A drone brand sells to contractors who supply hill farms, forestry crews and power-line gangs where no vehicle can go. It wants a heavy-lift delivery drone for bagged and loose solid goods, built for it under contract. Crews drive out in a van, fly many short trips and swap batteries between them.

One person must be able to pack and unpack it without tools. It must stand by itself at every step, and must refuse to start if anything is left unlocked. In the air it must sense obstacles all round and the ground below, and show the pilot the view ahead. If one motor stops on the empty return flight, it must still land under control. It works in rain, dust and mud.

This is a professional tool at an upper-middle price: reliability comes before cost, but nothing may need hand fitting.

It must use the brand's existing flight battery: body 260 × 165 × 315 mm, 12 kg, 52.22 V, 30 Ah, 345 A at most. The battery has a locating slot in one long face and an M8 thread in the other.

| Target or limit | Value |
|---|---|
| Yearly volume | 20,000 |
| Payload | 50 kg, at least 45 litres |
| Mass with battery, no load | 50 kg at most |
| Laden hover | 0.11 h at 13.4 kW |
| Ready to fly | within 3.5 × 3.5 m, 900 mm high |
| Packed | within 1.8 × 1.4 m, 1.0 m high |

## Design

**What 100 kg asks of the air**

Fifty kilograms of drone and fifty of load make 981 N. The battery holds 52.22 × 30 = 1,567 Wh, which lasts 7.0 minutes at 13.4 kW; the brief wants 6.6. So rotor area comes first.

Within 3.5 m, four single rotors of 1.7 m would need about a fifth less power than what I choose, but one stopped motor brings the aircraft down. Eight rotors in a ring, with a little room between them, come to about 1 m each and 6 m² in all, on eight long arms. Four coaxial pairs of 1,372 mm give nearly the same, 5.9 m², on four arms. Empty, the survivor of a pair carries 490 / 4 = 123 N, which is what each rotor lifts in laden hover. I take the pairs.

Counting each pair as one disc, the ideal power is 981^1.5 / √(2 × 1.225 × 5.91) = 8.1 kW. The 13.4 kW therefore asks for 60% overall from blades, motors and controllers.

I put y aft and the nose at −y. The front pods stand at x ±880, y −569 and the rear ones at ±755, 875. Neighbouring discs then pass about 70 mm apart, and the span is 3.15 m.

**Where the battery and the load go**

The battery could sit between the frames at deck height, but it would then close the way in from above. I stand it in the cargo box instead, at y 240, under an open bay 266 mm wide. The load lies ahead of a bulkhead and is strapped back against it. The sums here put its centre near y −15; if it fills the space, the centre moves to about −70. Equal thrust balances at y 153, so the front motors work harder when laden; I estimate 38 A per controller in front and 27 A behind.

The polypropylene box hangs on six hangers from two crossbars between the legs, so its weight goes straight up into the frames that hold the arms. Load and battery put about 300 N on each bar. The 20 × 3 mm tube sees 15.5 N m at mid-span, or 39 MPa at its bolt hole, and about 116 MPa in a 3 g landing.

The hull is two A380 castings joined by two 55 × 50 × 2 mm extruded beams. One casting would be nearly a metre long for no gain. Crush sleeves inside the beams take the pull of the through bolts.

**Arms that pass each other**

With upright hinges, the front and rear arms would fold into the same space beside the hull. I lean the hinges 12°, so the front arms fold back and down, and the rear arms forward and up. Folded, the front pods lie 382 mm above the ground and the rear ones 713 mm.

Laden, a front arm lifts about 273 N at 0.726 m, or 198 N m. With both its controllers at their 77 A limit it reaches about 437 N and 317 N m. At the mouth of the root that is 263 N m on a 50 × 46 mm carbon tube, or 75 MPa. At the hinge, the 10 mm main bolt can take the whole moment as a couple over 59 mm between the fork's cheeks, or 5.4 kN. The bolt is hollow at its lower shear plane, with 50 mm² left, so it sees about 110 MPa. It is 600 MPa stainless steel. Knuckle and root are forged 7075.

For the lock, a screwed collar would need many turns and would loosen with wear. I use a toggle with disc springs that keep 1 kN on it. Lift presses the front arms shut, but the lean turns part of it into opening the rear ones: 437 N × 0.652 m × sin 12° = 59 N m. The latch answers with 1 kN × 72 mm = 72 N m. The handle rests 12° past centre, which takes 2.3 N m to undo, about 20 N at its end. A sensor watches each handle, and an open one blocks arming. Springy TPU clips hold the folded tubes.

**Motors, blades and controllers**

Each rotor needs about 8 N m at 1,450 rpm in laden hover, and a front one 9. The 48 rpm/V outrunner is rated at 11 N m and peaks at 15, so it drives directly and there are no gearboxes to service. Two 6002 bearings carry at most about 220 N of thrust, far below the static rating of 2.85 kN that each has. A vaned disc on the bell draws air through the open motor.

The blades are moulded in glass-filled nylon and pivot on 10 mm shoulder bolts so that they fold. A 0.2 kg blade with its mass at 0.3 m pulls 1.4 kN at hover speed, or 18 MPa on the bolt.

Each controller sits on the side of the motor mount in a finned casting, with its sockets potted. It has its own pair of wires from two copper bars in the rear frame. Each bar has 180 mm², but 90 mm² at its 9 mm hole. About half of the 345 A passes there, on its way to the arms of one side, which means 1.9 A/mm². A blade socket on the rear deck shares the bars; its contacts are live, so a guard is screwed over it. The arm harnesses cross the hinges with slack and run along the beams.

**Seeing round the rotors**

On a mast above the blade tips, the turning radar would bring the height past 900 mm. It stands on the front deck instead, 780 mm at its top, and the upper blades cross its view. Spinning the panel up to 900 rpm in a second takes about 0.01 N m of the motor's 0.08. A second radar looks rearward and down. A stereo pair faces forward, and the pilot's camera tilts on a 0.03 N m gimbal, against less than 0.01 N m of imbalance.

**Standing while half folded**

With only the front arms folded, I estimate the centre of mass as far back as y 361. A straight rear leg would leave the skid flat only to y 335, and it would tip. A knee sweeps the leg back, and the flat then runs from −298 to 459.

**Making and building it**

At 20,000 a year, dies and moulds pay for most shaped parts. Castings get draft and are machined only at fits and holes. Beams, tees and hangers are sawn from extrusions, and the belly plates are blanked. The nose and deck covers are 2 mm ASA mouldings.

The frames and beams come together first, then the bars, boards, rear cover and radar. Arms arrive complete with motors and controllers, and each goes on with one main bolt. Pod covers and blades follow, then the nose, belly plates, legs, box, front cover and battery. For service, an arm leaves with its harness, and the belly plates come off with the legs in place.

**Check against the brief**

- Payload: the crossbars carry 50 kg at rest, with 39 MPa against the 240 MPa at which 6061-T6 yields; fatigue at their bolt holes, the box's floor and walls and the landing are to be tested. The space ahead of the bulkhead holds about 55 litres: met. With the battery in, goods must pass an opening of about 210 × 266 mm from above, or a gap about 165 mm high under the beams, which suits bags and not large crates. Fine loose goods would run out: the box has no lid, and its floor has strap slots 7 mm wide. A 50-litre roll-top liner of coated fabric therefore comes with the drone; it covers the slots, closes over the goods and is strapped down.
- Mass: missed. The parts come to an estimated 55 kg and the wiring to 2.6 kg more. A parts budget must take out 7.6 kg. Magnesium would save a third of the castings' estimated 9.8 kg, leaving out the motor hubs, whose bearings would come loose when warm; the other 4.3 kg is still to be found, and strength and corrosion must then be proved again.
- Hover: missed at that mass. At 108 kg the power rises to about 15 kW and the battery lasts 6.3 minutes, with no reserve. At 100 kg both figures hold if the 60% is reached, which a thrust stand must show. The flight controller lands it while charge for the descent remains, which shortens the trip.
- Ready to fly: met, 3.15 × 2.82 m and about 790 mm high at the front blade tips.
- Packed: met, about 1.6 × 1.2 × 0.9 m over the stowed blades.
- Battery: the body fits, and passes the bay with 3 mm each side. The slot's size, the thread's place and the connector are assumed; the brand's drawing must confirm them before the box's mould is cut.
- Standing while folding: met on the estimate, by 98 mm.
- Refusing to start unlocked: met for the arms, missed for the battery's locking knob, which has no sensor. One that sees the knob screwed home must block arming too. Still to be worked out are a target on the plastic knob that it sees at any angle and under mud, its place on the box's rear wall, and a cable to the distribution board that unplugs when the box comes off. Nothing watches the battery plug's own latch either: its maker must say whether the data contacts part when it is unlatched, which could block arming; if not, it needs a switch.
- Packing by one person without tools, landing on seven motors, rain, dust and mud, the pilot's view, sensing the ground below, and obstacle sensing with the blades crossing the radar's view: to be tested. It weighs about 46 kg without the battery, too much for one person to lift, so a van ramp and four braked wheels come with it. The wheels clip on beside the skids, at the ends of their flats, and a lever on each turns its wheel down past centre. That raises one corner at a time, by 50 mm at most, so the drone needs no holding up and the packed height stays under 1.0 m. Working the levers is part of the packing test.
- Volume: the processes suit it. Price: not costed. Hand fitting: not shown to be avoided. Each latch's nut is set to a spring length of 8.5 mm with the latch open, which shutting it squeezes to 8 mm, and a tolerance sum for hinge and latch must show that nothing else needs adjusting.

Two more weak spots remain. The battery's 345 A gives 18 kW, so thrust peaks at only 1.22 times a 100 kg weight, and 1.13 times the likely one. That is thin for stopping a laden descent in gusts: the flight controller holds a laden descent to 1 m/s, from which the likely weight stops within 0.4 m in still air. Coming down 60 m then takes a minute of the 6.3 that the battery lasts. Tethered flights in wind with 50 kg must prove that limit. If they fail, the rotors must grow, or the buyer must be asked for a smaller load; until it answers, the 50 kg stands. Blade flutter is estimated near 2,300 rpm. That is above the 1,985 rpm expected at peak torque but below the 2,500 rpm of an unloaded motor, so the speed controllers cap it at 2,000 rpm until a whirl stand has settled it.

**Not yet fit to lift a load**

The lighter parts, the knob's sensor, the liner, the ramp and the wheels are not in the model below yet. The weight and the tolerance sum hold up the dies, and the brand's battery drawing the box's mould. The sensor, liner, ramp and wheels hold up the first delivery, and so do the answer on the plug's latch and every test named above, from the landing on seven motors to the tethered flights and the whirl stand.

design.py (build123d, millimetres) builds the pieces and their assembly, and ends with product, the parts list, where each made piece names the folder of its shop programs. Its other words: bodies: what moves as one, the first standing still; joins: how the copies of a body hold; joints: a tree, each at 0 in the pose drawn; stops: copies that meet at the end of a range; springs: their two ends; order: each copy with the way it comes from, and how far; show: about six seconds of the product at work; bends: pressed aside as the other moves; carries: the load of its use; yearly: how many are made in a year; spec: the ratings, loads, sizes and flows of such a product; drives: what moves each axis; tools: tool points with their payload; balances: it walks, flies, swims or balances; harnesses: wires and cables with their ends, holds and runs, cut to length. Part 1 of 4:

FILE: design.py
"""Coaxial eight-rotor folding heavy-lift drone. The nose points to -y."""
import math
from collections import defaultdict, namedtuple
from functools import cache

from build123d import *


# ---- Standards
PITCH = {3: 0.5, 4: 0.7, 5: 0.8, 6: 1.0, 8: 1.25, 12: 1.75}  # ISO 261, coarse
CLEAR = {3: 3.4, 4: 4.5, 5: 5.5, 6: 6.6, 8: 9}  # ISO 273, medium
CAP_HEAD = {3: (5.5, 2.5), 4: (7, 3), 5: (8.5, 4), 6: (10, 5), 8: (13, 6)}  # ISO 4762: head, key
BUTTON_HEAD = {4: (7.6, 2.2, 2.5), 5: (9.5, 2.75, 3), 6: (10.5, 3.3, 4)}  # ISO 7380: head, height, key
LOCK_NUT = {4: (7, 3.2, 5), 6: (10, 5.2, 7), 8: (13, 6.8, 9.2)}  # ISO 10511: flats, hexagon, height
MOTOR_BEARING = (15, 20.4, 32, 9)  # 6002 2RS C3: bore, inner ring, outside, width
RADAR_BEARING = (15, 17.9, 24, 5)  # 6802
MOTOR_PRESS, RADAR_PRESS = 0.02, 0.012  # interference of the outer rings; the motor's hub loses 0.018 when 60 K warm
CIRCLIP_GROOVE, CIRCLIP_SLOT = 14.3, 1.1  # DIN 471, 15 x 1
RIVET_D, RIVET_HOLE, RIVET_GRIP, CLIP_GRIP = 4.8, 4.9, 7, 10  # ISO 15977
INSERT_D, INSERT_L = 5.6, 8.1  # M4 heat-set insert: its knurl of 6.3 melts into the wall, and is drawn at the hole's size
DRAFT, FORGE_DRAFT, WALL = 1.5, 3.5, 2

# ---- Arms: root of the right one, sweep, rise, length to the rotor, folding angle, lean of the hinge
Arm = namedtuple("Arm", "root sweep rise length fold lean")
FRONT = Arm((208, -298, 548), -22, 4, 726, 107, -12)
REAR = Arm((208, 520, 590), 33, 1.5, 652, 118, 168)
TUBE_D, TUBE_BORE, TUBE_SEAT = 50, 46, 50.3  # the glue line and an outer ply of glass keep the carbon off the aluminium
WIRE_BORE = 42

# ---- Hinge and latch: x along the arm, y toward the folding side, z along the main bolt
PIN_Y, PIN_D, PIN_PLAY, PIN_HEAD = 36, 10, 0.04, (17, 4)
PAD_X, FLOOR_X, STOP_X, CHEEK_STEP_X = -42, -34, 12, -24
CHEEK_IN, CHEEK_OUT, SPACER_T = 26.5, 32.5, 1
KNUCKLE_W, KNUCKLE_H = 104, 74
KNUCKLE_COLUMNS, KNUCKLE_ROW = (-37, 35), 21
KNUCKLE_BOLTS = [(y, z) for y in KNUCKLE_COLUMNS for z in (-KNUCKLE_ROW, KNUCKLE_ROW)]
BACKING_W, BACKING_T, BACKING_ENDS = 20, 10, (-42, 29)  # inside the frame, behind each column of screws; it reaches down to the flange
DOWEL_D, DOWEL_L, DOWEL_SEAT, DOWEL_HOLE = 4, 14, 3.98, 4.1  # ISO 8734
CABLE_Y, CABLE_D = 6, 32
ROOT_D, ROOT_END, ROOT_SEAT_X, ROOT_RIVET_X = 60, 125, 40, 72
LINK_Y, LONG_PIN_X, SHORT_PIN_X = -38.5, 73, -12
Pin = namedtuple("Pin", "d length flats flat_width")
LONG_PIN, SHORT_PIN = Pin(10, 23, 8, 13), Pin(8, 17, 6, 7.2)
TOGGLE, PAST_CENTRE = 11, 12  # short pin to keepers; 1 kN passes 2.3 outside them, which holds the handle shut with 2.3 N m
KEEPER = (SHORT_PIN_X + TOGGLE * math.cos(math.radians(PAST_CENTRE)), LINK_Y + TOGGLE * math.sin(math.radians(PAST_CENTRE)))
KEEPER_D, KEEPER_L, KEEPER_SEAT = 8, 26, 7.97
HOOK_R, HOOK_WRAP, HOOK_LEAD, HOOK_BACK_X = 4.1, 50, 15, -11  # the keepers' seats in the cheeks; each lip wraps 50 degrees beyond the line of pull
# 12 disc springs 12 x 4.2 x 0.6, as six nested pairs: 0.75 kN unlatched, 1 kN shut, 1.15 kN at dead centre
STACK_D, STACK_BORE, STACK_FREE, STACK_L, STACK_FLAT, LINK_LIFT = 12, 4.2, 9.6, 8, 7.2, 0.5
LINK_L = LONG_PIN_X - SHORT_PIN_X - (LONG_PIN.flats + SHORT_PIN.flats) / 2 - LINK_LIFT
LINK_AF, LINK_STUD, LINK_THREAD, LINK_SLOT, LINK_SLOT_FLOOR = 6, 23.5, 9.5, 13.5, -29.5
SENSOR, SENSOR_L, SENSOR_FACE, SENSOR_GAP, SENSOR_PITCH = (-21, 8), 30, -25, 1, 1  # M8 x 1; it switches at 2 mm
HANDLE_SLOT, HANDLE_HALF, HANDLE_OPEN, LINK_OPEN = 7.4, 25.5, 50, 13
HANDLE_RANGE, LINK_RANGE = {FRONT: 66, REAR: 121}, (-7, 15)  # until the handle meets the nose or the frame, and the link or its springs the slot's floor

# ---- Pod: origin between the motors, x along the arm, z along the upper shaft
DECK_IN, DECK_OUT, MOTOR_FOOT, MOTOR_BOLT = 29, 33, 37.5, 44
SOCKET_X, MOUTH_X, TUBE_END_X, MOUNT_RIVET_X = -158, -66, -72, -115
EAR_TOP, STATOR_Z, STATOR_H, STATOR_D, STATOR_BORE = 43, 70, 33, 100, 64
HUB_TOP, HUB_SEAT, HUB_RELIEF = STATOR_Z + STATOR_H, STATOR_BORE - 0.06, 29.5
BELL_D, RING_TOP, RING_REBATE, BELL_TOP, BELL_BOSS_TOP, BELL_BORE = 110, 108, 105, 115, 122, 15.5
SHAFT_D, SHAFT_SEAT, SHAFT_BORE, SHAFT_END, SHAFT_HEAD = MOTOR_BEARING[0] + 0.005, BELL_BORE + 0.03, (10, 64), 34, (18, 2)  # journals 15 k5
SPACER_D, SPACER_BORE, SPACER_L = 18, 15.2, HUB_TOP - MOTOR_FOOT - 2 * MOTOR_BEARING[3]  # as long as the hub's shoulders are apart
DISC_D, DISC_TOP, DISC_SCREW_R, DISC_BOSS, VANES = 146, 122, 42, 1.5, 24
PIVOT_R, PIVOT_Z, WASHER_T, BLADE_ROOT_T, BLADE_ROOT_D, CLAMP_T, CLAMP_SCREW_R = 42, 130, 1.5, 12, 36, 5, 21
SHOULDER_D, SHOULDER_L, SHOULDER_SEAT = 10, 25, 5  # ISO 7379; the shoulder is sunk into the bell, so that its neck takes no shear
BLADE_Z = PIVOT_Z + WASHER_T + BLADE_ROOT_T / 2
CLAMP_Z = 2 * BLADE_Z - PIVOT_Z
# station, chord, thickness, camber, pitch angle, sweep; beyond the shank it is thin and arched, so that the mould can cool it
BLADE_ROWS = [(9, 29.5, 11.4, 0, 0, 0), (45, 42, 12.6, 2, 9, -1), (85, 62, 9.2, 5.5, 17, -5), (130, 80, 6.2, 6, 19, -9), (180, 86, 6.1, 6, 17, -11),
              (240, 82, 6, 5, 14, -10), (310, 75, 5.7, 4.2, 12, -8), (390, 67, 5, 3.5, 10, -6), (470, 58, 4.2, 2.8, 8.5, -4),
              (545, 49, 3.6, 2.2, 7.5, -3), (605, 40, 3, 1.6, 6.5, -3), (644, 29, 2.4, 1.1, 6, -5)]
BLADE_TAIL = 0.6  # thins the section toward its trailing edge, which keeps its mass near the line of lift
POD_R, POD_NECK_R, POD_WAIST, POD_END, HOOD_X = 79, 59, 42, 72, -88
POD_SCREW, TAB_HALF = (-42, 55), 14

# ---- Speed controller: x along the arm, z outward from the pod's middle
LID_Z, CASE_Z, ESC_BOARD_Z, CASE_FLOOR, CASE_TOP, FIN_TOP = 31, 33, 50, 51.2, 54, 62
PAD_T, HUMP_X, HUMP_FLOOR = 1.5, (-71, -17), 55.6  # the thermal pad is squeezed by a fifth; the hump, under the pod's hood, clears the back of the board
WELL_X, WELL_HALF, WELL_WALL, POTTING_T = (-39.5, -19), 20, 1.2, 4  # round the sockets
BULLET_PITCH, BULLET_W, BULLET_H, BULLET_HOLE, SIGNAL_SOCKET = 12, 7, 8, 3.6, (5.8, 10.2)
CASE_X, CASE_HALF, FINS, FIN_PITCH = (-172, -14), 28.5, 14, 6
ESC_SCREWS = [(x, y) for x in (-78, -150) for y in (-20, 20)]
ESC_MID = sum(CASE_X) / 2

# ---- Boards: length, width, mounting holes
BOARD_T = 1.6
ESC_BOARD = (150, 48, [(x - ESC_MID, y) for x, y in ESC_SCREWS])
HUB_BOARD = (152, 74, [(x, y) for x in (-71, 71) for y in (-32, 32)])
MODULE_BOARD = (96, 72, [(x, y) for x in (-43, 43) for y in (-31, 15)])
RADAR_BOARD = (78, 56, [(x, y) for x in (-34, 34) for y in (-18, 18)])
LAMP_BOARD = (60, 20, [(-25, 4), (25, -4)])
HUB_PLUGS = {"J1": (-58, -7), "J2": (56, 21), "J3": (-56, 21), "J4": (56, 8), "J5": (-56, 8), "J6": (-57, -21), "J7": (58, -7), "J8": (58, -21),
             "J9": (26, 28), "J10": (-26, 28), "J11": (-36, -22)}
AVIONICS_PLUGS = {"J1": (-29, 29), "J2": (33, 29), "J3": (-5, 29), "J4": (11, 29)}
RADIO_PLUGS = {"J1": (-33, 29), "J2": (-12, 29), "J3": (2, 29), "J4": (20, 29), "J5": (36, 29)}
ESC_PLUGS = {"J1": (58, 8), "J2": (69, 0), "J3": (58.5, -11)}
RADAR_PLUG, LAMP_PLUG = (0, -21), (23, 5)
MODULE_ROOM = (-35.5, -32, 35.5, 16)  # under the finned case
DAMPER_D, DAMPER_H, DAMPER_THREAD = 8, 12, 6  # the flight controller hangs on four gel dampers

# ---- Frame
FRAME_WALL, KNUCKLE_WALL, FRAME_DECK, FLANGE_T, FLANGE_W, EAR_T, EAR_R = 3.2, 4.6, 2.5, 5, 10, 8, 44
FRONT_Z, REAR_Z = (488, 598), (532, 640)
FRONT_Y, FRONT_HALF = (-372, -62), 203
REAR_Y, REAR_HALF, HORN = (445, 590), 208, (120, 198, 365)
BEAM_X, BEAM_Z, BEAM_W, BEAM_H, BEAM_WALL, BEAM_R, BEAM_Y = 160.5, 567, 55, 50, 2, 4, (-145, 432)
SLEEVE_D, SLEEVE_WALL, SLEEVE_HOLE, SLEEVE_LEAD, SLEEVE_L = 10, 1.5, 10.2, 0.4, BEAM_H - BEAM_WALL
BEAM_TOP, BEAM_BOLT_X, BEAM_BOLT_Y = BEAM_Z + BEAM_H / 2, 178.5, (-136, -80, 378, 424)
BELLY_T, DECK_PORT = 1, 22
FRONT_BELLY_PORTS = [(-62, -335), (-140, -255), (140, -255)]
FRONT_WINDOW = (103, 530, 36, 48)  # x, z, width, height
TAPE_POST = (122, -190)  # the thin cables are taped to it
FRONT_POST, REAR_POST = (149, -190, 565), (112, 489, 608)  # ends of the posts for the arm harnesses' clips
P_CLIP_BORE, P_CLIP_EYE = 13.4, (-13, 0, -7.7)
BAR_Y, BAR_Z, BAR_L, BAR_W, BAR_T = (480, 512), 622, 140, 18, 10  # 180 mm2 of copper for 345 A
BAR_STUD, BAR_AUX, BAR_TAPS = 14, 28, (-60, -40, 40, 60)
SOCKET_Y, SOCKET_SCREW_X, GUARD_SCREW_X, POST_SEAL = sum(BAR_Y) / 2, 60, 44, (25, 2)  # an O-ring round each post
CARRIER_WALL, CARRIER_PLAY, BARRIER_DROP = 2.2, 0.3, 12
ANTENNA, ANTENNA_H = (150, 474), 48  # outside the rear rotors' circle, and below it
REAR_COVER_H, REAR_COVER_SCREW, SOCKET_WINDOW = 20, (98, 488), (71, 33)
DECK_SCREW, BAY_SCREW, DECK_LIP, BAY_PANEL = (68, -165), (88, 616), (52, 122, 14), (80, 44)
REAR_RADAR, REAR_RADAR_SCREW_X, REAR_RADAR_PORT = (0, 560), 40, (0, 562)
LEAD_PORTS, DATA_PORT, LEAD_D, GLAND = [(-BAR_STUD, 468), (BAR_STUD, 513)], (-52, 464), 15, (25, 1.5, 30)  # M25 x 1.5, 30 across flats
CLIP_Y, CLIP_W, CLIP_T, CLIP_MOUTH, CLIP_RIVETS = {FRONT: -105, REAR: 290}, 24, 7.5, 39, (56, 80)
CLIP_FOOT = {FRONT: CLIP_GRIP - FRAME_WALL, REAR: CLIP_GRIP - BEAM_WALL}

# ---- Skids and cargo box
LEG_D, LEG_WALL, LEG_BEND, SPLAY, RAKE = 28, 1.5, 70, 7.8, 11
LEG_TOP, LEG_GAP, SEAT_L, SEAT_T, SEAT_CROSS, SEAT_RIB = (184, -290), 9, 52, 6, (22, 42), 19.2
REAR_LEG_Y = 318  # clear of the lower rotors
KNEE_Z, HEEL_RAKE = 440, 29.5  # below them the rear legs sweep back, so that it stands with only its front arms folded
SEAT_PLAN = [(37, -31), (37, 31), (-2, 39), (-25, 12), (-25, -12), (-2, -39)]
SEAT_BOLTS = [(x, side * y) for x, y in ((4, 26), (27, 24)) for side in (-1, 1)]
CROSSBAR_Z, CROSSBAR_D, CROSSBAR_WALL = {-1: 170, 1: 304}, 20, 3  # front, rear
TEE_REACH, TEE_L, TEE_WALL, TEE_PLAY = 30, 30, 4, 0.3
BOX_Z, BOX_HALF, BOX_WALL, BOX_R, BOX_RIB_X = (30, 375), 214, 2.8, 30, 178
HANGER_REACH, HANGER_L, HANGER_X, HANGER_SCREW, HANGER_WEB = 68, 44, (-144, 0, 144), 27, (8, 3.6)
BATTERY, BATTERY_Y, PLUG_Y = (260, 165, 315), 240, 299  # it stands in the box, under the open bay
BATTERY_LOCK_X, BATTERY_LOCK_Z, BATTERY_PLAY, BATTERY_KEY = 74, 250, 1, (14, 16, 112)  # the keyway: wide, deep, high
BULKHEAD_H, GUIDE_H, GUIDE_LEAD, GUIDE_RAMP = 140, 100, 14, 40
BULKHEAD_Y = BATTERY_Y - BATTERY[1] / 2 - GUIDE_LEAD
STRAP_SLOTS, LOAD_Y = [(x, y) for x in (-170, 170) for y in (-137, 49)], -15  # the load is strapped down against the bulkhead; the slots drain too

# ---- Nose: half sections (x, z) from the top round to the chin's tunnel
SEAM_Y, CHEEK_Y, EAR_Y, SKIRT_Z = -452, -386, -105, 600
NOSE_ROWS = [(SEAM_Y, [(134, 599), (152, 574), (147, 522), (130, 478), (88, 478), (62, 512)]),
             (-380, [(150, 616), (183, 588), (178, 515), (142, 474), (84, 474), (58, 506)]),
             (-290, [(160, 624), (194, 594), (186, 512), (146, 471), (80, 471), (55, 502)]),
             (-95, [(168, 628), (202, 598), (192, 508), (150, 467), (75, 467), (52, 497)])]
FACE_ROWS = [NOSE_ROWS[0], (-482, [(132, 596), (148, 572), (142, 524), (127, 481), (90, 481), (63, 514)]),
             (-494, [(124, 572), (138, 558), (136, 526), (123, 488), (93, 488), (65, 520)])]
PLINTH_ROWS = [(-444, [(76, 604), (82, 590)]), (-430, [(79, 628), (88, 588)]), (-300, [(82, 632), (92, 585)])]
EYE, EYE_Y, STEREO_Y, STEREO_SCREW_X = (64, 614), -442, -420, 36
LAMP, LAMP_SLOPE, LAMP_SIZE, LED_X = (106, -496, 574), 8, (62, 27), 14
LAMP_DEPTH = 20
VENTS, CHIN_LUGS = [(side * 159, z) for side in (1, -1) for z in (556, 562, 568)], (97, 108, 119)
SHELL_SCREW, SHELL_POST_Y, EAR_SCREW, FACE_SCREW = (116, 576), -392, (152, -135), (108, 502)
HUB_AT, MODULE_X, MODULE_Y, MODULE_Z = (0, -381, 553), 58, -125, 587
RADAR_Y, RADAR_D, RADAR_BAND, RADAR_H = -335, 110, 55, 182
RADAR_SCREWS = [(-22, -14), (22, -14), (0, 42)]
RADAR_BOARD_Z, SPINDLE_SEATS, SPINDLE_TOP, TABLE_TOP = 19.6, (38, 53), 61, 63
INDEX, INDEX_MAGNET, COUPLER_D = (0, -22.5), (2, 4), (54, 56, 62)  # the magnet marks the panel's heading once a turn
CAMERA, BRACKET_X, BRACKET_Y, BRACKET_SCREW_X = (0, -412, 424), (-43, 40), (-432, -368), 28


# ======================================================================== Features
Bore = namedtuple("Bore", "at along d depth kind lead pitch", defaults=("plain", 0, None))  # kind: plain, ream, tap, or nut (tapped through)
UP, DOWN, SIDES = (0, 0, 1), (0, 0, -1), (1, -1)
FLIP = Rot(180, 0, 0)
CUT, KEEP = Mode.SUBTRACT, Mode.INTERSECT
FOOTED = (Align.CENTER, Align.CENTER, Align.MIN)


def tan(degrees):
    return math.tan(math.radians(degrees))


def polar(r, degrees):
    return r * math.cos(math.radians(degrees)), r * math.sin(math.radians(degrees))


def point(frame, *xyz):
    return (frame * Pos(*xyz)).position


def way(frame, *xyz):
    return point(frame, *xyz) - frame.position


def facing(at, normal, x_dir=None):
    return Plane(at, x_dir=x_dir, z_dir=normal).location


def level(z, down=False):
    """A sketch plane at height z; one that looks down is turned about x."""
    return Pos(0, 0, z) * FLIP if down else Pos(0, 0, z)


def across(y):
    """A sketch plane (x, z) at y that looks toward the nose."""
    return Plane.XZ.offset(-y).location


def rect(x0, x1, y0, y1):
    return [(x0, y0), (x1, y0), (x1, y1), (x0, y1)]


def paired(spot):
    return [(side * spot[0], spot[1]) for side in SIDES]


def both_sides(half):
    return half + [(-x, y) for x, y in reversed(half)]


def anticlockwise(points):
    return points if sum(a[0] * b[1] - b[0] * a[1] for a, b in zip(points, points[1:] + points[:1])) > 0 else points[::-1]


def inset(points, by):
    """The polygon with each side moved inward; by is a distance, or a function that gives it for a side."""
    corners, out = [Vector(*p) for p in anticlockwise(points)], []
    for before, here, after in zip(corners[-1:] + corners, corners, corners[1:] + corners[:1]):
        (a, p), (b, q) = ((Vector(UP).cross(side.normalized()), by(side) if callable(by) else by) for side in (here - before, after - here))
        cos = a.dot(b)
        out.append(tuple(here + (a * (p - q * cos) + b * (q - p * cos)) / (1 - cos**2))[:2])
    return out


def outline(points, r=0):
    with BuildSketch() as sketch:
        Polygon(*anticlockwise(points), align=None)
        if r:
            fillet(sketch.vertices(), r)
    return sketch.face()


def obround(length, width):
    with BuildSketch() as sketch:
        SlotOverall(length, width)
    return sketch.face()


def pad(face, height, at=Pos(), taper=0, both=False, mode=Mode.ADD):
    """An extrusion that narrows away from its sketch plane by the draft."""
    with BuildPart() as solid:
        extrude(face, height)
        if taper:
            draft(solid.faces().filter_by(Plane.XY, reverse=True), Plane.XY, taper)
        if both:
            mirror(about=Plane.XY)
    add(at * solid.part, mode=mode)


def block(x0, x1, y0, y1, z0, z1, r=0, mode=Mode.ADD):
    pad(outline(rect(x0, x1, y0, y1), r), z1 - z0, level(z0), mode=mode)


def posts(spots, d, height, at=Pos(), draft=0, mode=Mode.ADD):
    """Round bosses, or the holes of core pins, of diameter d at the sketch plane."""
    with Locations(*[at * Pos(*spot) for spot in spots]):
        if draft:
            Cone(d / 2, d / 2 - height * tan(draft), height, align=FOOTED, mode=mode)
        else:
            Cylinder(d / 2, height, align=FOOTED, mode=mode)


def post(d, height, at=Pos(), draft=0, mode=Mode.ADD):
    posts([(0, 0)], d, height, at, draft, mode)


def turned(profile, at=Pos(), mode=Mode.ADD):
    """A profile of (radius, z) revolved about z."""
    revolve(at * Plane.XZ.location * outline(profile), Axis(at.position, way(at, *UP)), mode=mode)


def lofted(rows, r, wall=0, mode=Mode.ADD):
    """A faceted body through half sections along y; with a wall, the room inside it."""
    loft([across(y) * outline(inset(both_sides(half), wall), r - wall / 2) for y, half in rows], ruled=True, mode=mode)


def tap_drill(bore):
    """Diameter and depth of the drill that goes before the tap."""
    return round(bore.d - PITCH[bore.d], 1), bore.depth + 2 * PITCH[bore.d]


def drill(bores):
    """Drilled, reamed and tapped holes; threads are plain, at the major diameter."""
    tools = []
    for bore in bores:
        r = bore.d / 2
        steps = [(r + bore.lead, 0), (r, bore.lead)] if bore.lead else [(r, 0)]
        steps.append((r, bore.depth))
        if bore.kind == "tap":
            core, deep = tap_drill(bore)
            steps += [(core / 2, bore.depth), (core / 2, deep)]
        with BuildPart() as tool:
            turned([(0, 0), *steps, (0, steps[-1][1])], facing(bore.at, bore.along))
        tools.append(tool.part)
    add(tools, mode=CUT)


# ======================================================================== Places
def arm_frame(arm, side=1):
    x, y, z = arm.root
    return Pos(side * x, y, z) * Rot(0, 0, 90 + side * (arm.sweep - 90)) * Rot(0, -arm.rise, 0)


def hinge_frame(arm, side=1):
    return arm_frame(arm, side) * Rot(90 + side * (arm.lean - 90), 0, 0)


def pad_line(arm, z, x=None, y=None):
    """A point of the frame's wall behind the right knuckle, at height z."""
    at, n = point(arm_frame(arm), PAD_X, 0, 0), way(arm_frame(arm), 1, 0, 0)
    rest = at.dot(n) - z * n.Z
    return (x, (rest - x * n.X) / n.Y) if y is None else ((rest - y * n.Y) / n.X, y)


FRONT_PLAN = both_sides([pad_line(FRONT, FRONT_Z[0], y=FRONT_Y[0]), pad_line(FRONT, FRONT_Z[0], x=FRONT_HALF), (FRONT_HALF, FRONT_Y[1])])
REAR_PLAN = both_sides([(HORN[0], REAR_Y[0]), (HORN[0], HORN[2]), HORN[1:], pad_line(REAR, REAR_Z[0], x=REAR_HALF), pad_line(REAR, REAR_Z[0], y=REAR_Y[1])])
EAR_NECK = [(HORN[0], REAR_LEG_Y + 12), (HORN[0] + 16, REAR_LEG_Y), (HORN[1] + 8, REAR_LEG_Y), (HORN[1] + 8, HORN[2] + 2), (HORN[0], HORN[2] + 2)]


def under_knuckle(arm, z, *stations):
    """Spots in the middle of the flange under the right knuckle."""
    return [tuple(Vector(pad_line(arm, z, y=y)) + Vector(polar(FLANGE_W / 2, arm.sweep)))[:2] for y in stations]


# The belly plates tie the walls under the knuckles together
FRONT_BELLY_SCREWS = both_sides([(100, FRONT_Y[0] - FLANGE_W / 2), *under_knuckle(FRONT, FRONT_Z[0], -356, -340, -238, -222), (100, FRONT_Y[1] + FLANGE_W / 2)])
REAR_BELLY_SCREWS = both_sides([(HORN[0] - FLANGE_W / 2, REAR_Y[0] - 14), *under_knuckle(REAR, REAR_Z[0], 465, 500, 535, 570), (102, REAR_Y[1] + FLANGE_W / 2)])


def leg(end, side=1):
    """Top and downward direction of a front (-1) or rear (1) leg."""
    z = (FRONT_Z if end < 0 else REAR_Z)[0]
    x = LEG_TOP[0] - (z - FRONT_Z[0]) * tan(SPLAY)
    drop, out = polar(1, SPLAY)
    return Vector(side * x, LEG_TOP[1] if end < 0 else REAR_LEG_Y, z), Vector(side * out, end * tan(RAKE), -drop).normalized()


def shin(end, side=1):
    """The same of the leg's lower part: a rear leg has a knee."""
    top, down = leg(end, side)
    if end < 0:
        return top, down
    drop, out = polar(1, SPLAY)
    return top + down * ((KNEE_Z - top.Z) / down.Z), Vector(side * out, tan(HEEL_RAKE), -drop).normalized()


def on_leg(end, side, z):
    top, down = shin(end, side)
    return top + down * ((z - top.Z) / down.Z)


def seat_frame(end, side):
    """Level at the top of a leg, with x the way that the leg leans."""
    top, down = leg(end, side)
    return facing(top, UP, (down.X, down.Y, 0))


LEG_LEAN = math.degrees(math.acos(-leg(1)[1].Z))
SEAT_FLANGE = Rot(0, LEG_LEAN, 0)  # the seat's flange, seen from its socket
BOX_Y = [on_leg(end, 1, z).Y - end * (HANGER_REACH / polar(1, DRAFT)[0] - (BOX_Z[1] - z) * tan(DRAFT)) for end, z in CROSSBAR_Z.items()]


def tee_frame(end, side):
    """On the leg, z up along it and x toward the crossbar's bolt, which lies on the crossbar's axis."""
    up = -shin(end, side)[1]
    inward = Vector(-side, 0, 0)
    x_dir = (inward - up * inward.dot(up)).normalized()
    return facing(on_leg(end, side, CROSSBAR_Z[end]) + up * (TEE_REACH * inward.dot(up) / inward.dot(x_dir)), up, x_dir)


CROSSBAR_BOLT_X = {end: point(tee_frame(end, 1), TEE_REACH, 0, 0).X for end in SIDES}
CROSSBAR_HALF = {end: round(x + 8) for end, x in CROSSBAR_BOLT_X.items()}


def hanger_frame(end, x):
    """On the crossbar, x square to the wall of the box."""
    return facing((x, on_leg(end, 1, CROSSBAR_Z[end]).Y, CROSSBAR_Z[end]), (-end, 0, 0), (0, -end, tan(DRAFT)))


@cache
def clip_place(arm, side=1):
    """The foot of a stowage clip (x out of the frame, y toward its rivets), its reach to the folded tube, and the angle that the tube comes from."""
    folded = hinge_frame(arm, side) * Pos(0, PIN_Y) * Rot(0, 0, arm.fold) * Pos(0, -PIN_Y)
    along = way(folded, 1, 0, 0)
    centre = folded.position + along * ((CLIP_Y[arm] - folded.position.Y) / along.Y)
    wall, lean = ((side * FRONT_HALF, 0, FRONT_Z[0]), arm.rise) if arm is FRONT else ((side * (BEAM_X + BEAM_W / 2), 0, 0), 0)
    out = Vector(side, 0, tan(lean)).normalized()
    reach = (centre - Vector(wall)).dot(out)
    foot = facing(centre - out * reach, (along - out * along.dot(out)) * -side, out)
    comes = way(foot.inverse() * folded, 0, -1, 0)
    return foot, round(reach, 1), round(math.degrees(math.atan2(comes.Y, comes.X)))


def lamp_frame(side):
    """On the lamp's face, z forward and x toward the middle."""
    return across(LAMP[1]) * Pos(side * LAMP[0], LAMP[2]) * Rot(0, 0, 90 + side * (90 + LAMP_SLOPE))


def ear_frame(side):
    """On top of the nose shell, at the screw of its ear."""
    (y0, a), (y1, b) = NOSE_ROWS[-2:]
    slope = (b[0][1] - a[0][1]) / (y1 - y0)
    return facing((side * EAR_SCREW[0], EAR_SCREW[1], a[0][1] + slope * (EAR_SCREW[1] - y0)), (0, -slope, 1))


def bay_frame(side):
    """On the rear frame's front wall, at a blanking screw."""
    x, z = BAY_SCREW
    return facing((side * x, REAR_Y[0] + (z - REAR_Z[0]) * tan(REAR.rise), z), (0, -1, tan(REAR.rise)))


def module_frame(side):
    return Pos(side * MODULE_X, MODULE_Y, MODULE_Z) * FLIP


HUB_FRAME = Pos(*HUB_AT) * across(0)
RADAR_FRAME = Pos(0, RADAR_Y, FRONT_Z[1])
RADAR_PORT = point(RADAR_FRAME * FLIP, *RADAR_PLUG, 0)
BATTERY_FRAME = Pos(0, BATTERY_Y, BOX_Z[0] + BOX_WALL)
LOCK_FRAME = facing((BATTERY_LOCK_X, BOX_Y[1] - (BOX_Z[1] - BATTERY_LOCK_Z) * tan(DRAFT), BATTERY_LOCK_Z), (0, 1, -tan(DRAFT)))


# ======================================================================== Frame
def frame_skin(plan, heights, draft, end):
    """A cross frame's outside: an upturned tub with a flange and two ears for the legs."""
    with BuildPart() as skin:
        pad(outline(plan, 14), heights[1] - heights[0], level(heights[0]), draft)
        fillet(skin.edges().group_by(Axis.Z)[-1], 3)
        pad(outline(inset(plan, -FLANGE_W), 12), FLANGE_T, level(heights[0]), 2)
        for side in SIDES:
            post(2 * EAR_R, EAR_T, seat_frame(end, side), 3)
    return skin.part


def frame_wall(side):
    """The slanted walls carry the knuckles, and are thicker."""
    return KNUCKLE_WALL if min(abs(side.X), abs(side.Y)) > KNUCKLE_W / 2 else FRAME_WALL


def frame_room(plan, heights, draft):
    with BuildPart() as room:
        pad(outline(inset(plan, frame_wall), 12), heights[1] - heights[0] - FRAME_DECK, level(heights[0]), draft)
        fillet(room.edges().group_by(Axis.Z)[-1], 1)
    return room.part


def beam_windows(y, toward):
    """The ways of the side beams through a wall, widening outward."""
    with BuildPart() as windows:
        for side in SIDES:
            pad(outline(rect(-BEAM_W / 2 - 1, BEAM_W / 2 + 1, -BEAM_H / 2 - 1, BEAM_H / 2 + 1), BEAM_R), 15,
                facing((side * BEAM_X, y + 2 * toward, BEAM_Z), (0, -toward, 0), (1, 0, 0)), 2)
    return windows.part


def cable_windows():
    x, z, w, h = FRONT_WINDOW
    with BuildPart() as windows:
        for side in SIDES:
            pad(outline(rect(-w / 2, w / 2, -h / 2, h / 2), 8), 13, facing((side * x, FRONT_Y[0] - 2, z), (0, 1, 0), (1, 0, 0)), 2)
    return windows.part


def frame_bores(arm, end, heights, belly_screws):
    bores = [Bore((x, y, heights[0]), UP, 4, FLANGE_T, "nut") for x, y in belly_screws]
    clip_post = FRONT_POST if arm is FRONT else REAR_POST
    bores += [Bore((x, y, clip_post[2]), UP, 4, 8, "tap") for x, y in paired(clip_post)]
    for side in SIDES:
        hinge = hinge_frame(arm, side)
        ways = [(y, z, CLEAR[6]) for y, z in KNUCKLE_BOLTS] + [(CABLE_Y, 0, CABLE_D), (*SENSOR, CLEAR[8])]
        bores += [Bore(point(hinge, PAD_X + 0.5, y, z), way(hinge, -1, 0, 0), d, KNUCKLE_WALL + 1) for y, z, d in ways]
        bores += [Bore(point(hinge, PAD_X, y, 0), way(hinge, -1, 0, 0), DOWEL_SEAT, KNUCKLE_WALL + 0.5, "ream", 0.3) for y in KNUCKLE_COLUMNS]
        bores += [Bore(point(seat_frame(end, side), x, y, 0), UP, 6, EAR_T, "nut") for x, y in SEAT_BOLTS]
        bores += [Bore((side * BEAM_BOLT_X, y, FRONT_Z[1]), DOWN, CLEAR[6], 7) for y in BEAM_BOLT_Y if y * end > 0]
    return bores


MODULE_POSTS = [tuple(point(module_frame(side), x, y, 0))[:2] for side in SIDES for x, y in MODULE_BOARD[2]]
FRONT_FRAME_BORES = [
    *frame_bores(FRONT, -1, FRONT_Z, FRONT_BELLY_SCREWS + [(side * BRACKET_SCREW_X, FRONT_Y[0] - 5) for side in SIDES]),
    *[Bore((x, y, MODULE_Z), UP, 3, 7, "tap") for x, y in MODULE_POSTS],
    *[Bore(point(HUB_FRAME, x, y, 0), (0, 1, 0), 3, 8, "tap") for x, y in HUB_BOARD[2]],
    *[Bore((side * SHELL_SCREW[0], SHELL_POST_Y, SHELL_SCREW[1]), (0, 1, 0), 4, 10, "tap") for side in SIDES],
    *[Bore(point(ear_frame(side), 0, 0, -WALL), way(ear_frame(side), *DOWN), 4, 10, "tap") for side in SIDES],
    *[Bore((x, y, FRONT_Z[1]), DOWN, 4, 7, "nut") for x, y in paired(DECK_SCREW)],
    *[Bore(point(RADAR_FRAME, x, y, 0), DOWN, CLEAR[4], 3) for x, y in RADAR_SCREWS],
    Bore(RADAR_PORT + (0, 0, 29), DOWN, DECK_PORT, 32),
    *[Bore(point(clip_place(FRONT, side)[0], 0.2, y, 0), way(clip_place(FRONT, side)[0], -1, 0, 0), RIVET_HOLE, 4) for side in SIDES for y in CLIP_RIVETS]]
REAR_FRAME_BORES = [
    *frame_bores(REAR, 1, REAR_Z, REAR_BELLY_SCREWS),
    *[Bore((side * BAR_STUD, y, REAR_Z[1] + 19), DOWN, DECK_PORT, 22) for side, y in zip(SIDES, BAR_Y)],
    *[Bore((side * SOCKET_SCREW_X, SOCKET_Y, REAR_Z[1]), DOWN, 4, 8, "nut") for side in SIDES],
    *[Bore(bay_frame(side).position, way(bay_frame(side), *DOWN), 4, 7, "nut") for side in SIDES],
    *[Bore((side * ANTENNA[0], ANTENNA[1], REAR_Z[1] + REAR_COVER_H - WALL), DOWN, 12, 21, "nut") for side in SIDES],
    *[Bore((side * REAR_COVER_SCREW[0], REAR_COVER_SCREW[1], REAR_Z[1] + REAR_COVER_H - WALL), DOWN, 4, 10, "tap") for side in SIDES]]


def hanging(spots, d, top, bottom, draft=DRAFT, mode=Mode.ADD):
    """Bosses, or cored holes, that narrow downward."""
    posts([(x, -y) for x, y in spots], d, top - bottom, level(top, down=True), draft, mode)


@cache
def front_frame_skin():
    with BuildPart() as skin:
        add(frame_skin(FRONT_PLAN, FRONT_Z, FRONT.rise, -1))
        for side in SIDES:
            posts([(side * EAR_SCREW[0], EAR_SCREW[1])], 8.4, 30, level(FRONT_Z[1]), 1)
            post(12, 6, ear_frame(side) * level(-WALL), mode=CUT)
            under = point(hinge_frame(FRONT), 0, PIN_Y, -50)
            post(15.6, EAR_T, Pos(side * under.X, under.Y, FRONT_Z[0]), -3, CUT)  # the way for the main bolt's screw and its driver
            inner, outer, high = DECK_LIP
            loft([Pos(0, FRONT_Y[1] - 15, FRONT_Z[1] + z) * outline(rect(side * (inner + z), side * (outer - z), z * tan(2) - 1.7, 1.7 - z * tan(2))) for z in (0, high)], ruled=True)
    return skin.part


@cache
def front_frame_casting():
    room, ceiling = frame_room(FRONT_PLAN, FRONT_Z, FRONT.rise), FRONT_Z[1] - FRAME_DECK
    with BuildPart() as ribs:  # they carry the arms' moment across
        for y in (-275, -215):
            pad(outline(rect(-210, 210, -y - 1.7, -y + 1.7)), 18, level(ceiling + 0.5, down=True), DRAFT)
        for x in (-60, 60):
            pad(outline(rect(x - 1.5, x + 1.5, 175, 380)), 10, level(ceiling + 0.5, down=True), DRAFT)
        for side in SIDES:  # the beams' pads run into the walls
            pad(outline(rect(side * (BEAM_BOLT_X - 12), side * 210, -FRONT_Y[1] + 12, 14 - BEAM_BOLT_Y[0]), 4), ceiling + 0.5 - BEAM_TOP, level(ceiling + 0.5, down=True), 3)
        pad(outline(inset(FRONT_PLAN, 2), 12), 110, level(FRONT_Z[0]), FRONT.rise, mode=KEEP)
    with BuildPart() as frame:
        add(front_frame_skin())
        posts([(x, HUB_AT[2] + y) for x, y in HUB_BOARD[2]], 7.8, 18, across(HUB_AT[1] + 18), DRAFT)
        posts([(side * SHELL_SCREW[0], SHELL_SCREW[1]) for side in SIDES], 8.4, 29, across(SHELL_POST_Y + 29), 1)
        add([room, beam_windows(FRONT_Y[1], 1), cable_windows()], mode=CUT)
        add(ribs.part)
        hanging(MODULE_POSTS, 7.4, ceiling, MODULE_Z)
        hanging(paired(DECK_SCREW), 8.4, ceiling, FRONT_Z[1] - 7)
        hanging(paired(TAPE_POST), 8.4, ceiling, 540, 1)
        hanging(paired(FRONT_POST), 8.6, ceiling, FRONT_POST[2], 0.7)
    return frame.part


def make_front_frame():
    with BuildPart() as frame:
        add(front_frame_casting())
        drill(FRONT_FRAME_BORES)
    return frame.part


REAR_WELLS = [(side * BEAM_BOLT_X, y) for side in SIDES for y in BEAM_BOLT_Y[2:]]


@cache
def rear_frame_skin():
    antennas = [(side * ANTENNA[0], ANTENNA[1]) for side in SIDES]
    with BuildPart() as skin:
        add(frame_skin(REAR_PLAN, REAR_Z, REAR.rise, 1))
        for side in SIDES:  # the ears reach forward under the beams, between two gussets
            pad(outline([(side * x, y) for x, y in EAR_NECK]), EAR_T, level(REAR_Z[0]), 3)
            for x in (HORN[0] + 4, HORN[1] - 5):
                loft([level(z) * outline(rect(side * x - half, side * x + half, y, HORN[2] + 12)) for z, half, y in
                      ((REAR_Z[0] + EAR_T, 2.3, REAR_LEG_Y + 14), (BEAM_Z + 10, 1.3, HORN[2] - 1))], ruled=True)
        pad(outline(rect(-BAY_PANEL[0], BAY_PANEL[0], REAR_Y[0] - 1.2, REAR_Y[0] + 6)), BAY_PANEL[1], level(REAR_Z[0]), REAR.rise)
        posts(antennas, 21, REAR_COVER_H - WALL, level(REAR_Z[1]), DRAFT)
        hanging(antennas, 9.5, REAR_Z[1] + REAR_COVER_H, REAR_Z[1] - 4, mode=CUT)
        posts([(side * REAR_COVER_SCREW[0], REAR_COVER_SCREW[1]) for side in SIDES], 8.4, REAR_COVER_H - WALL, level(REAR_Z[1]), DRAFT)
        hanging(REAR_WELLS, 14.5, REAR_Z[1], FRONT_Z[1], mode=CUT)
    return skin.part


@cache
def rear_frame_room():
    with BuildPart() as room:
        add(frame_room(REAR_PLAN, REAR_Z, REAR.rise))
        hanging(REAR_WELLS, 21.5, REAR_Z[1], BEAM_TOP, mode=CUT)
        for side in SIDES:  # webs tie the wells to each other and to three walls
            x, y = side * BEAM_BOLT_X, BEAM_BOLT_Y[-1]
            for web in (rect(x - 2.3, x + 2.3, -y + 8, -HORN[2]), rect(x - 9.4, x + 9.4, -BEAM_BOLT_Y[2], -HORN[2]), rect(side * HORN[0], side * REAR_HALF, -y - 2.3, -y + 2.3)):
                pad(outline(web), REAR_Z[1] - BEAM_TOP - 1, level(REAR_Z[1], down=True), 1.2, mode=CUT)
        hanging([(side * SOCKET_SCREW_X, SOCKET_Y) for side in SIDES], 8.4, REAR_Z[1], REAR_Z[1] - 8, mode=CUT)
        for x, z in paired(BAY_SCREW):
            pad(outline(rect(x - 5, x + 5, -REAR_Y[0] - 9.6, -REAR_Y[0])), REAR_Z[1] - z + 5, level(REAR_Z[1], down=True), DRAFT, mode=CUT)
        hanging(paired(REAR_POST), 8.6, REAR_Z[1], REAR_POST[2], 0.7, mode=CUT)
        pad(outline(rect(-210, 210, -543.7, -540.3)), 20, level(REAR_Z[1], down=True), DRAFT, mode=CUT)
    return room.part


@cache
def rear_frame_casting():
    with BuildPart() as frame:
        add(rear_frame_skin())
        add(rear_frame_room(), mode=CUT)
        add(Pos(0, -7, 0) * beam_windows(HORN[2], -1), mode=CUT)
    return frame.part


def make_rear_frame():
    with BuildPart() as frame:
        add(rear_frame_casting())
        drill(REAR_FRAME_BORES)
    return frame.part


def beam_bores(side):
    clip = Pos(-side * BEAM_X, 0, -BEAM_Z) * clip_place(REAR, side)[0]
    return [*[Bore((side * (BEAM_BOLT_X - BEAM_X), y, BEAM_H / 2), DOWN, d, deep) for y in BEAM_BOLT_Y for d, deep in ((CLEAR[6], BEAM_H), (SLEEVE_HOLE, BEAM_WALL + 0.5))],
            *[Bore(point(clip, 0, y, 0), (-side, 0, 0), RIVET_HOLE, BEAM_WALL + 0.5) for y in CLIP_RIVETS]]


def side_beam(side):
    with BuildPart() as beam:
        with BuildSketch(Plane.XZ.offset(-BEAM_Y[1])):
            RectangleRounded(BEAM_W, BEAM_H, BEAM_R)
            RectangleRounded(BEAM_W - 2 * BEAM_WALL, BEAM_H - 2 * BEAM_WALL, BEAM_R - BEAM_WALL, mode=CUT)
        extrude(amount=BEAM_Y[1] - BEAM_Y[0])
        drill(beam_bores(side))
    return beam.part


def make_crush_sleeve():
    """Drops through a beam's top wall onto its bottom wall, and takes the pull of a bolt."""
    r, bore = SLEEVE_D / 2, SLEEVE_D / 2 - SLEEVE_WALL
    with BuildPart() as sleeve:
        turned([(bore, 0), (r - SLEEVE_LEAD, 0), (r, SLEEVE_LEAD), (r, SLEEVE_L), (bore, SLEEVE_L)])
    return sleeve.part


def make_right_beam():
    return side_beam(1)


def make_left_beam():
    return side_beam(-1)


def belly_plan(plan, end):
    """The outline of a belly plate: the frame's flange, notched so that the plate comes off with the legs in place."""
    with BuildSketch() as flat:
        add(outline(inset(plan, -FLANGE_W), 12))
        for side in SIDES:
            add(outline([tuple(point(seat_frame(end, side), x, y, 0))[:2] for x, y in inset(SEAT_PLAN, -1)], 10), mode=CUT)
    return flat.face()


def belly_holes(end):
    if end < 0:
        screws = FRONT_BELLY_SCREWS + [(side * BRACKET_SCREW_X, FRONT_Y[0] - 5) for side in SIDES]
        return [(x, y, CLEAR[4]) for x, y in screws] + [(x, y, 20) for x, y in FRONT_BELLY_PORTS]
    screws = REAR_BELLY_SCREWS + [(side * REAR_RADAR_SCREW_X, REAR_RADAR[1]) for side in SIDES]
    return [(x, y, CLEAR[4]) for x, y in screws] + [(x, y, GLAND[0] + 0.4) for x, y in LEAD_PORTS] + [(*REAR_RADAR_PORT, 20), (*DATA_PORT, 20)]


def belly_plate(plan, end):
    with BuildPart() as plate:
        with BuildSketch():
            add(belly_plan(plan, end))
            for x, y, d in belly_holes(end):
                with Locations((x, y)):
                    Circle(d / 2, mode=CUT)
        extrude(amount=BELLY_T)
    return plate.part


def make_front_belly_plate():
    return belly_plate(FRONT_PLAN, -1)


def make_rear_belly_plate():
    return belly_plate(REAR_PLAN, 1)


BAR_BORES = [Bore((BAR_STUD, 0, 0), UP, CLEAR[8], BAR_T), Bore((-BAR_STUD, 0, 0), UP, 8, BAR_T, "nut"), Bore((BAR_AUX, 0, 0), UP, 4, BAR_T, "nut"),
             *[Bore((x, 0, 0), UP, 5, BAR_T, "nut") for x in BAR_TAPS]]


def make_bus_bar():
    with BuildPart() as bar:
        Box(BAR_L, BAR_W, BAR_T, align=FOOTED)
        drill(BAR_BORES)
    return bar.part


SOCKET_POSTS = [(side * BAR_STUD, y - SOCKET_Y) for side, y in zip(SIDES, BAR_Y)]
CARRIER_HALF = (BAR_L / 2 + CARRIER_PLAY + CARRIER_WALL, BAR_Y[1] - SOCKET_Y + BAR_W / 2 + CARRIER_PLAY + CARRIER_WALL)
BARRIER_HALF = BAR_Y[1] - SOCKET_Y - BAR_W / 2 - CARRIER_PLAY


def barrier_room():
    long, wide = CARRIER_HALF[0] - CARRIER_WALL - 1, BARRIER_HALF - 2
    with BuildPart() as room:
        pad(outline(rect(-long, long, -wide, wide), 2), BAR_T + BARRIER_DROP, level(CARRIER_WALL, down=True), 1)
    return room.part


def make_bus_carrier():
    """Origin on the bars' top. Each bar lies in a channel; the hollow barrier between the poles covers the frame's bosses, and two collars key it in the deck."""
    (long, wide), high = CARRIER_HALF, REAR_Z[1] - BAR_Z - BAR_T - CARRIER_WALL
    with BuildPart() as carrier:
        pad(outline(rect(-long, long, -wide, wide), 2), CARRIER_WALL + BAR_T - 2, level(CARRIER_WALL, down=True), 1)
        for side in SIDES:
            pad(outline(rect(CARRIER_WALL - long, long - CARRIER_WALL, side * BARRIER_HALF, side * (wide - CARRIER_WALL))), BAR_T, FLIP, -1, mode=CUT)
        pad(outline(rect(1 - long, long - 1, -BARRIER_HALF, BARRIER_HALF)), BAR_T + BARRIER_DROP, FLIP, 1)
        add(barrier_room(), mode=CUT)
        posts(SOCKET_POSTS, DECK_PORT - 0.2, high - 0.5, level(CARRIER_WALL), 1)
        for x, y in rect(-50, 50, -20, 20):  # ribs that bear on the deck
            pad(outline(rect(x - 15, x + 15, y - 0.9, y + 0.9)), high - FRAME_DECK, level(CARRIER_WALL), 1)
        posts(SOCKET_POSTS, 18.6, 10, draft=1, mode=CUT)
    return carrier.part


def clip_bores(arm):
    return [Bore((CLIP_FOOT[arm], y, 0), (-1, 0, 0), RIVET_HOLE, CLIP_FOOT[arm]) for y in CLIP_RIVETS]


@cache
def clip_moulding(arm):
    """A springy C that the folded tube snaps into, on two webs and a foot."""
    (_, reach, mouth), inner, half, lip = clip_place(arm), TUBE_D / 2, CLIP_W / 2, CLIP_MOUTH / 2
    with BuildPart() as clip:
        post(TUBE_D + 2 * CLIP_T, half, Pos(reach, 0), DRAFT)
        pad(outline(rect(0, CLIP_FOOT[arm], 17, CLIP_RIVETS[1] + 8)), half, taper=0.6)
        pad(outline([(1, 22), (reach - 27, -5), (reach - 27, 1), (1, 28)]), half, taper=DRAFT)
        pad(outline([(1, 44), (reach - 14, 20), (reach - 14, 25.5), (1, 49.5)]), half, taper=DRAFT)
        turned([(0, 0), (inner, 0), (inner + 0.9, half), (0, half)], Pos(reach, 0), CUT)
        pad(outline([(0, -lip), (20, -lip), (40, -38), (40, 38), (20, lip), (0, lip)]), half + 1, Pos(reach, 0) * Rot(0, 0, mouth) * level(half, down=True), DRAFT, mode=CUT)
        mirror(about=Plane.XY)
    return clip.part


def stowage_clip(arm):
    with BuildPart() as clip:
        add(clip_moulding(arm))
        drill(clip_bores(arm))
    return clip.part


def make_front_clip():
    return stowage_clip(FRONT)


def make_rear_clip():
    return stowage_clip(REAR)


# ======================================================================== Hinge and latch
KNUCKLE_BASE_BORES = [*[Bore((FLOOR_X, y, z), (-1, 0, 0), CLEAR[6], FLOOR_X - PAD_X) for y, z in KNUCKLE_BOLTS],
                      Bore((FLOOR_X, CABLE_Y, 0), (-1, 0, 0), CABLE_D, FLOOR_X - PAD_X, lead=1),
                      Bore((FLOOR_X, *SENSOR), (-1, 0, 0), 8, FLOOR_X - PAD_X, "nut", pitch=SENSOR_PITCH)]
KNUCKLE_PIN_BORES = [Bore((0, PIN_Y, CHEEK_OUT), DOWN, PIN_D, 2 * CHEEK_OUT, "ream", 0.5),
                     *[Bore((PAD_X, y, 0), (1, 0, 0), DOWEL_HOLE, FLOOR_X - PAD_X, lead=0.4) for y in KNUCKLE_COLUMNS]]
BACKING_BORES = [*[Bore((0, side * KNUCKLE_ROW, 0), UP, 6, BACKING_T, "nut") for side in SIDES], Bore((0, 0, 0), UP, DOWEL_HOLE, BACKING_T, lead=0.4)]
HOOK_CENTRE = Vector(KEEPER) - (HOOK_R - KEEPER_D / 2, 0)
HOOK_LIP, HOOK_MOUTH = HOOK_CENTRE + polar(HOOK_R, -HOOK_WRAP), -KNUCKLE_W / 2 - 2
# From the mouth over the lip and round the seat: each corner, with the centre of the arc that leads to it
HOOK = [(Vector(HOOK_LIP.X + (HOOK_LIP.Y - HOOK_MOUTH) * tan(HOOK_LEAD), HOOK_MOUTH), None), (HOOK_LIP, None), (HOOK_CENTRE + (0, HOOK_R), HOOK_CENTRE),
        (Vector(HOOK_BACK_X + HOOK_R, HOOK_CENTRE.Y + HOOK_R), None), (Vector(HOOK_BACK_X, HOOK_CENTRE.Y), Vector(HOOK_BACK_X + HOOK_R, HOOK_CENTRE.Y)),
        (Vector(HOOK_BACK_X, HOOK_MOUTH), None)]


def make_backing_bar():
    with BuildPart() as bar:
        block(-BACKING_W / 2, BACKING_W / 2, *BACKING_ENDS, 0, BACKING_T)
        drill(BACKING_BORES)
    return bar.part


@cache
def knuckle_forging():
    half = KNUCKLE_W / 2
    with BuildPart() as knuckle:
        pad(outline(rect(-half, half, -KNUCKLE_H / 2, KNUCKLE_H / 2), 6), STOP_X + 1 - PAD_X, Plane.YZ.offset(PAD_X).location, FORGE_DRAFT)
        with BuildSketch(Plane.XY.offset(-40)):  # the cheeks are round about the main bolt
            Polygon((0, PIN_Y), (20, PIN_Y), (20, 60), (0, 60), align=None)
            with Locations((0, PIN_Y)):
                Circle(STOP_X + 0.8, mode=CUT)
        extrude(amount=80, mode=CUT)
        pad(outline([(FLOOR_X + 1, -21.5), (20, -26), (20, 26), (FLOOR_X + 1, 21.5)], 4), 120, across(60), mode=CUT)
    return knuckle.part


def make_knuckle():
    with BuildPart() as knuckle:
        add(knuckle_forging())
        block(STOP_X, 20, -60, 60, -40, 40, mode=CUT)
        block(FLOOR_X, 20, -60, 60, -CHEEK_IN, CHEEK_IN, mode=CUT)
        block(CHEEK_STEP_X, 20, -60, 60, CHEEK_OUT, 40, mode=CUT)
        block(CHEEK_STEP_X, 20, -60, 60, -40, -CHEEK_OUT, mode=CUT)
        with BuildSketch():
            with BuildLine():
                for (start, _), (end, centre) in zip(HOOK[-1:] + HOOK, HOOK):
                    if centre is None:
                        Line(start, end)
                    else:
                        RadiusArc(start, end, -HOOK_R)
            make_face()
        extrude(amount=KNUCKLE_H / 2, both=True, mode=CUT)
        drill(KNUCKLE_BASE_BORES + KNUCKLE_PIN_BORES)
    return knuckle.part


LUG_HALF, LINK_SLOT_X = CHEEK_IN - SPACER_T, (5, 95)
SWING_X, SWING_DEPTH, SWING_R = 35, 2.8, 5.5  # the slot is deeper where the link swings in as the toggle opens
ROOT_BORES = [Bore((0, PIN_Y, LUG_HALF), DOWN, PIN_D, 2 * LUG_HALF, "ream", 0.5),
              Bore((LONG_PIN_X, LINK_Y, LONG_PIN.length / 2), DOWN, LONG_PIN.d, LONG_PIN.length, "ream", 0.4),
              Bore((ROOT_RIVET_X, 0, ROOT_D / 2), DOWN, RIVET_HOLE, ROOT_D)]
ALONG_X = Plane.YZ.location

@cache
def root_forging():
    r = ROOT_D / 2
    with BuildPart() as root:
        turned([(0, 18), (r, 18), (r, 88), (r - 2.2, 96), (r - 2.2, ROOT_END + 1), (0, ROOT_END + 3)], ALONG_X)
        pad(outline(rect(STOP_X - 3, 23, LINK_Y + LINK_AF / 2, 29), 3), CHEEK_OUT - 0.5, taper=FORGE_DRAFT, both=True)
        pad(outline([(0, 25.5), (14, 17), (52, 17), (52, 26), (3, 46.5)], 2.5), LUG_HALF + 0.8, taper=FORGE_DRAFT, both=True)
        turned([(0, -LUG_HALF - 0.8), (10.4, -LUG_HALF - 0.8), (12, 0), (10.4, LUG_HALF + 0.8), (0, LUG_HALF + 0.8)], Pos(0, PIN_Y))
        pad(outline(rect(LONG_PIN_X - 9, LONG_PIN_X + 9, LINK_Y - 8.5, -15), 8), LONG_PIN.length / 2, taper=FORGE_DRAFT, both=True)
    return root.part


def make_arm_root():
    with BuildPart() as root:
        add(root_forging())
        turned([(0, -20), (WIRE_BORE / 2, -20), (WIRE_BORE / 2, ROOT_SEAT_X), (TUBE_SEAT / 2, ROOT_SEAT_X), (TUBE_SEAT / 2, ROOT_END - 0.5),
                (TUBE_SEAT / 2 + 0.5, ROOT_END), (40, ROOT_END), (40, ROOT_END + 5), (0, ROOT_END + 5)], ALONG_X, CUT)
        block(-20, STOP_X, -60, 60, LUG_HALF, 40, mode=CUT)
        block(-20, STOP_X, -60, 60, -40, -LUG_HALF, mode=CUT)
        block(*LINK_SLOT_X, -60, LINK_SLOT_FLOOR, -LINK_SLOT / 2, LINK_SLOT / 2, mode=CUT)
        pad(outline(rect(0, SWING_X, -LINK_SLOT / 2, LINK_SLOT / 2), SWING_R), 10, across(LINK_SLOT_FLOOR + SWING_DEPTH), mode=CUT)
        drill(ROOT_BORES)
    return root.part


PIN_L, PIN_THREAD = 2 * CHEEK_OUT - 0.3, 14  # short, so that its screw pinches the cheeks onto the spacers
PIN_BORE = Bore((0, 0, -PIN_L), UP, 6, PIN_THREAD, "tap")


def make_main_bolt():
    """A sleeve pin: it goes in from above and takes a screw from below."""
    r, (head, high) = (PIN_D - PIN_PLAY) / 2, PIN_HEAD
    with BuildPart() as pin:
        turned([(0, -PIN_L), (r - 0.6, -PIN_L), (r, 0.6 - PIN_L), (r, 0), (head / 2, 0), (head / 2, high), (0, high)])
        drill([PIN_BORE])
    return pin.part


def cross_hole(pin):
    return Bore((-pin.d / 2, 0, 0), (1, 0, 0), 4.1, pin.d)


def latch_pin(size):
    """The link, and its screw or its springs, bear on two flats."""
    with BuildPart() as pin:
        Cylinder((size.d - PIN_PLAY) / 2, size.length, rotation=(0, 0, 90))
        chamfer(pin.edges().sort_by(Axis.Z)[-1], 0.5)
        with Locations(*paired((size.flats / 2 + 1, 0))):
            Box(2, size.d, size.flat_width, mode=CUT)
        drill([cross_hole(size)])
    return pin.part


def make_long_pin():
    return latch_pin(LONG_PIN)


def make_short_pin():
    return latch_pin(SHORT_PIN)


LINK_BORE = Bore((0, 0, 0), UP, 4, 10, "tap")


def make_latch_link():
    with BuildPart() as link:
        with BuildSketch():
            RegularPolygon(LINK_AF / 2, 6, major_radius=False)
        extrude(amount=LINK_L)
        tip = LINK_L + LINK_STUD
        turned([(0, LINK_L), (2, LINK_L), (2, tip - 0.5), (1.5, tip), (0, tip)])
        drill([LINK_BORE])
    return link.part


KEEPER_FLOOR = CHEEK_OUT - KEEPER_L
HANDLE_BORES = [Bore((SHORT_PIN_X, LINK_Y, SHORT_PIN.length / 2), DOWN, SHORT_PIN.d, SHORT_PIN.length, "ream", 0.3),
                *[Bore((*KEEPER, side * HANDLE_HALF), (0, 0, -side), KEEPER_SEAT, HANDLE_HALF - 2, "ream", 0.4) for side in SIDES]]


def handle_channel():
    """The link's room. Its floor is the handle's stop on the link; behind the short pin it is cut through for the screw's head."""
    floor, x = LINK_Y - LINK_AF / 2, SHORT_PIN_X + 8.4
    with BuildPart() as channel:
        pad(outline([(-56, -HANDLE_SLOT / 2), (0, -HANDLE_SLOT / 2 - 1), (0, HANDLE_SLOT / 2 + 1), (-56, HANDLE_SLOT / 2)]), 100, Plane.YZ.offset(-30).location)
        pad(outline([(-30, 0), (-29, -49), (x - 0.3, -49), (x, floor - 0.5), (44, floor - 0.5), (45, floor), (60, floor), (61, 0)]), 6, both=True, mode=KEEP)
    return channel.part


@cache
def handle_casting():
    half, heel = SHORT_PIN.length / 2, SENSOR_FACE + SENSOR_GAP
    with BuildPart() as handle:
        pad(outline([(-19.5, -46), (55, -46), (55, -39), (40, -37), (7, -37), (2, -31), (-19.5, -31)], 2.5), half, taper=1)  # cheeks
        pad(outline([(-7.4, -46.6), (14, -46.6), (14, -42.4), (5.4, -41.6), (5.4, -29.4), (-7.4, -29.4)], 2), HANDLE_HALF, taper=1)  # carries the keepers
        pad(outline([(-19, -36), (-12, -32), (-19, SENSOR[0] + 4), (heel, SENSOR[0] + 4), (heel, SENSOR[0] - 4)], 1), SENSOR[1] + 4, taper=1)  # the heel leaves the sensor 7 degrees before dead centre
        pad(outline([(8, -46.8), (51, -46.8), (61, -54.6), (88, -54.6), (116, -46), (115, -42), (87, -50), (62.5, -50), (52.5, -42.2), (8, -42.2)], 1.5), 16, taper=1)
        hanging([KEEPER], KEEPER_D - 0.6, HANDLE_HALF, KEEPER_FLOOR, 2, CUT)
        hanging([(SHORT_PIN_X, LINK_Y)], SHORT_PIN.d - 0.6, half, 0, 2, CUT)
        mirror(about=Plane.XY)
        add(handle_channel(), mode=CUT)
    return handle.part


def make_latch_handle():
    with BuildPart() as handle:
        add(handle_casting())
        drill(HANDLE_BORES)
    return handle.part
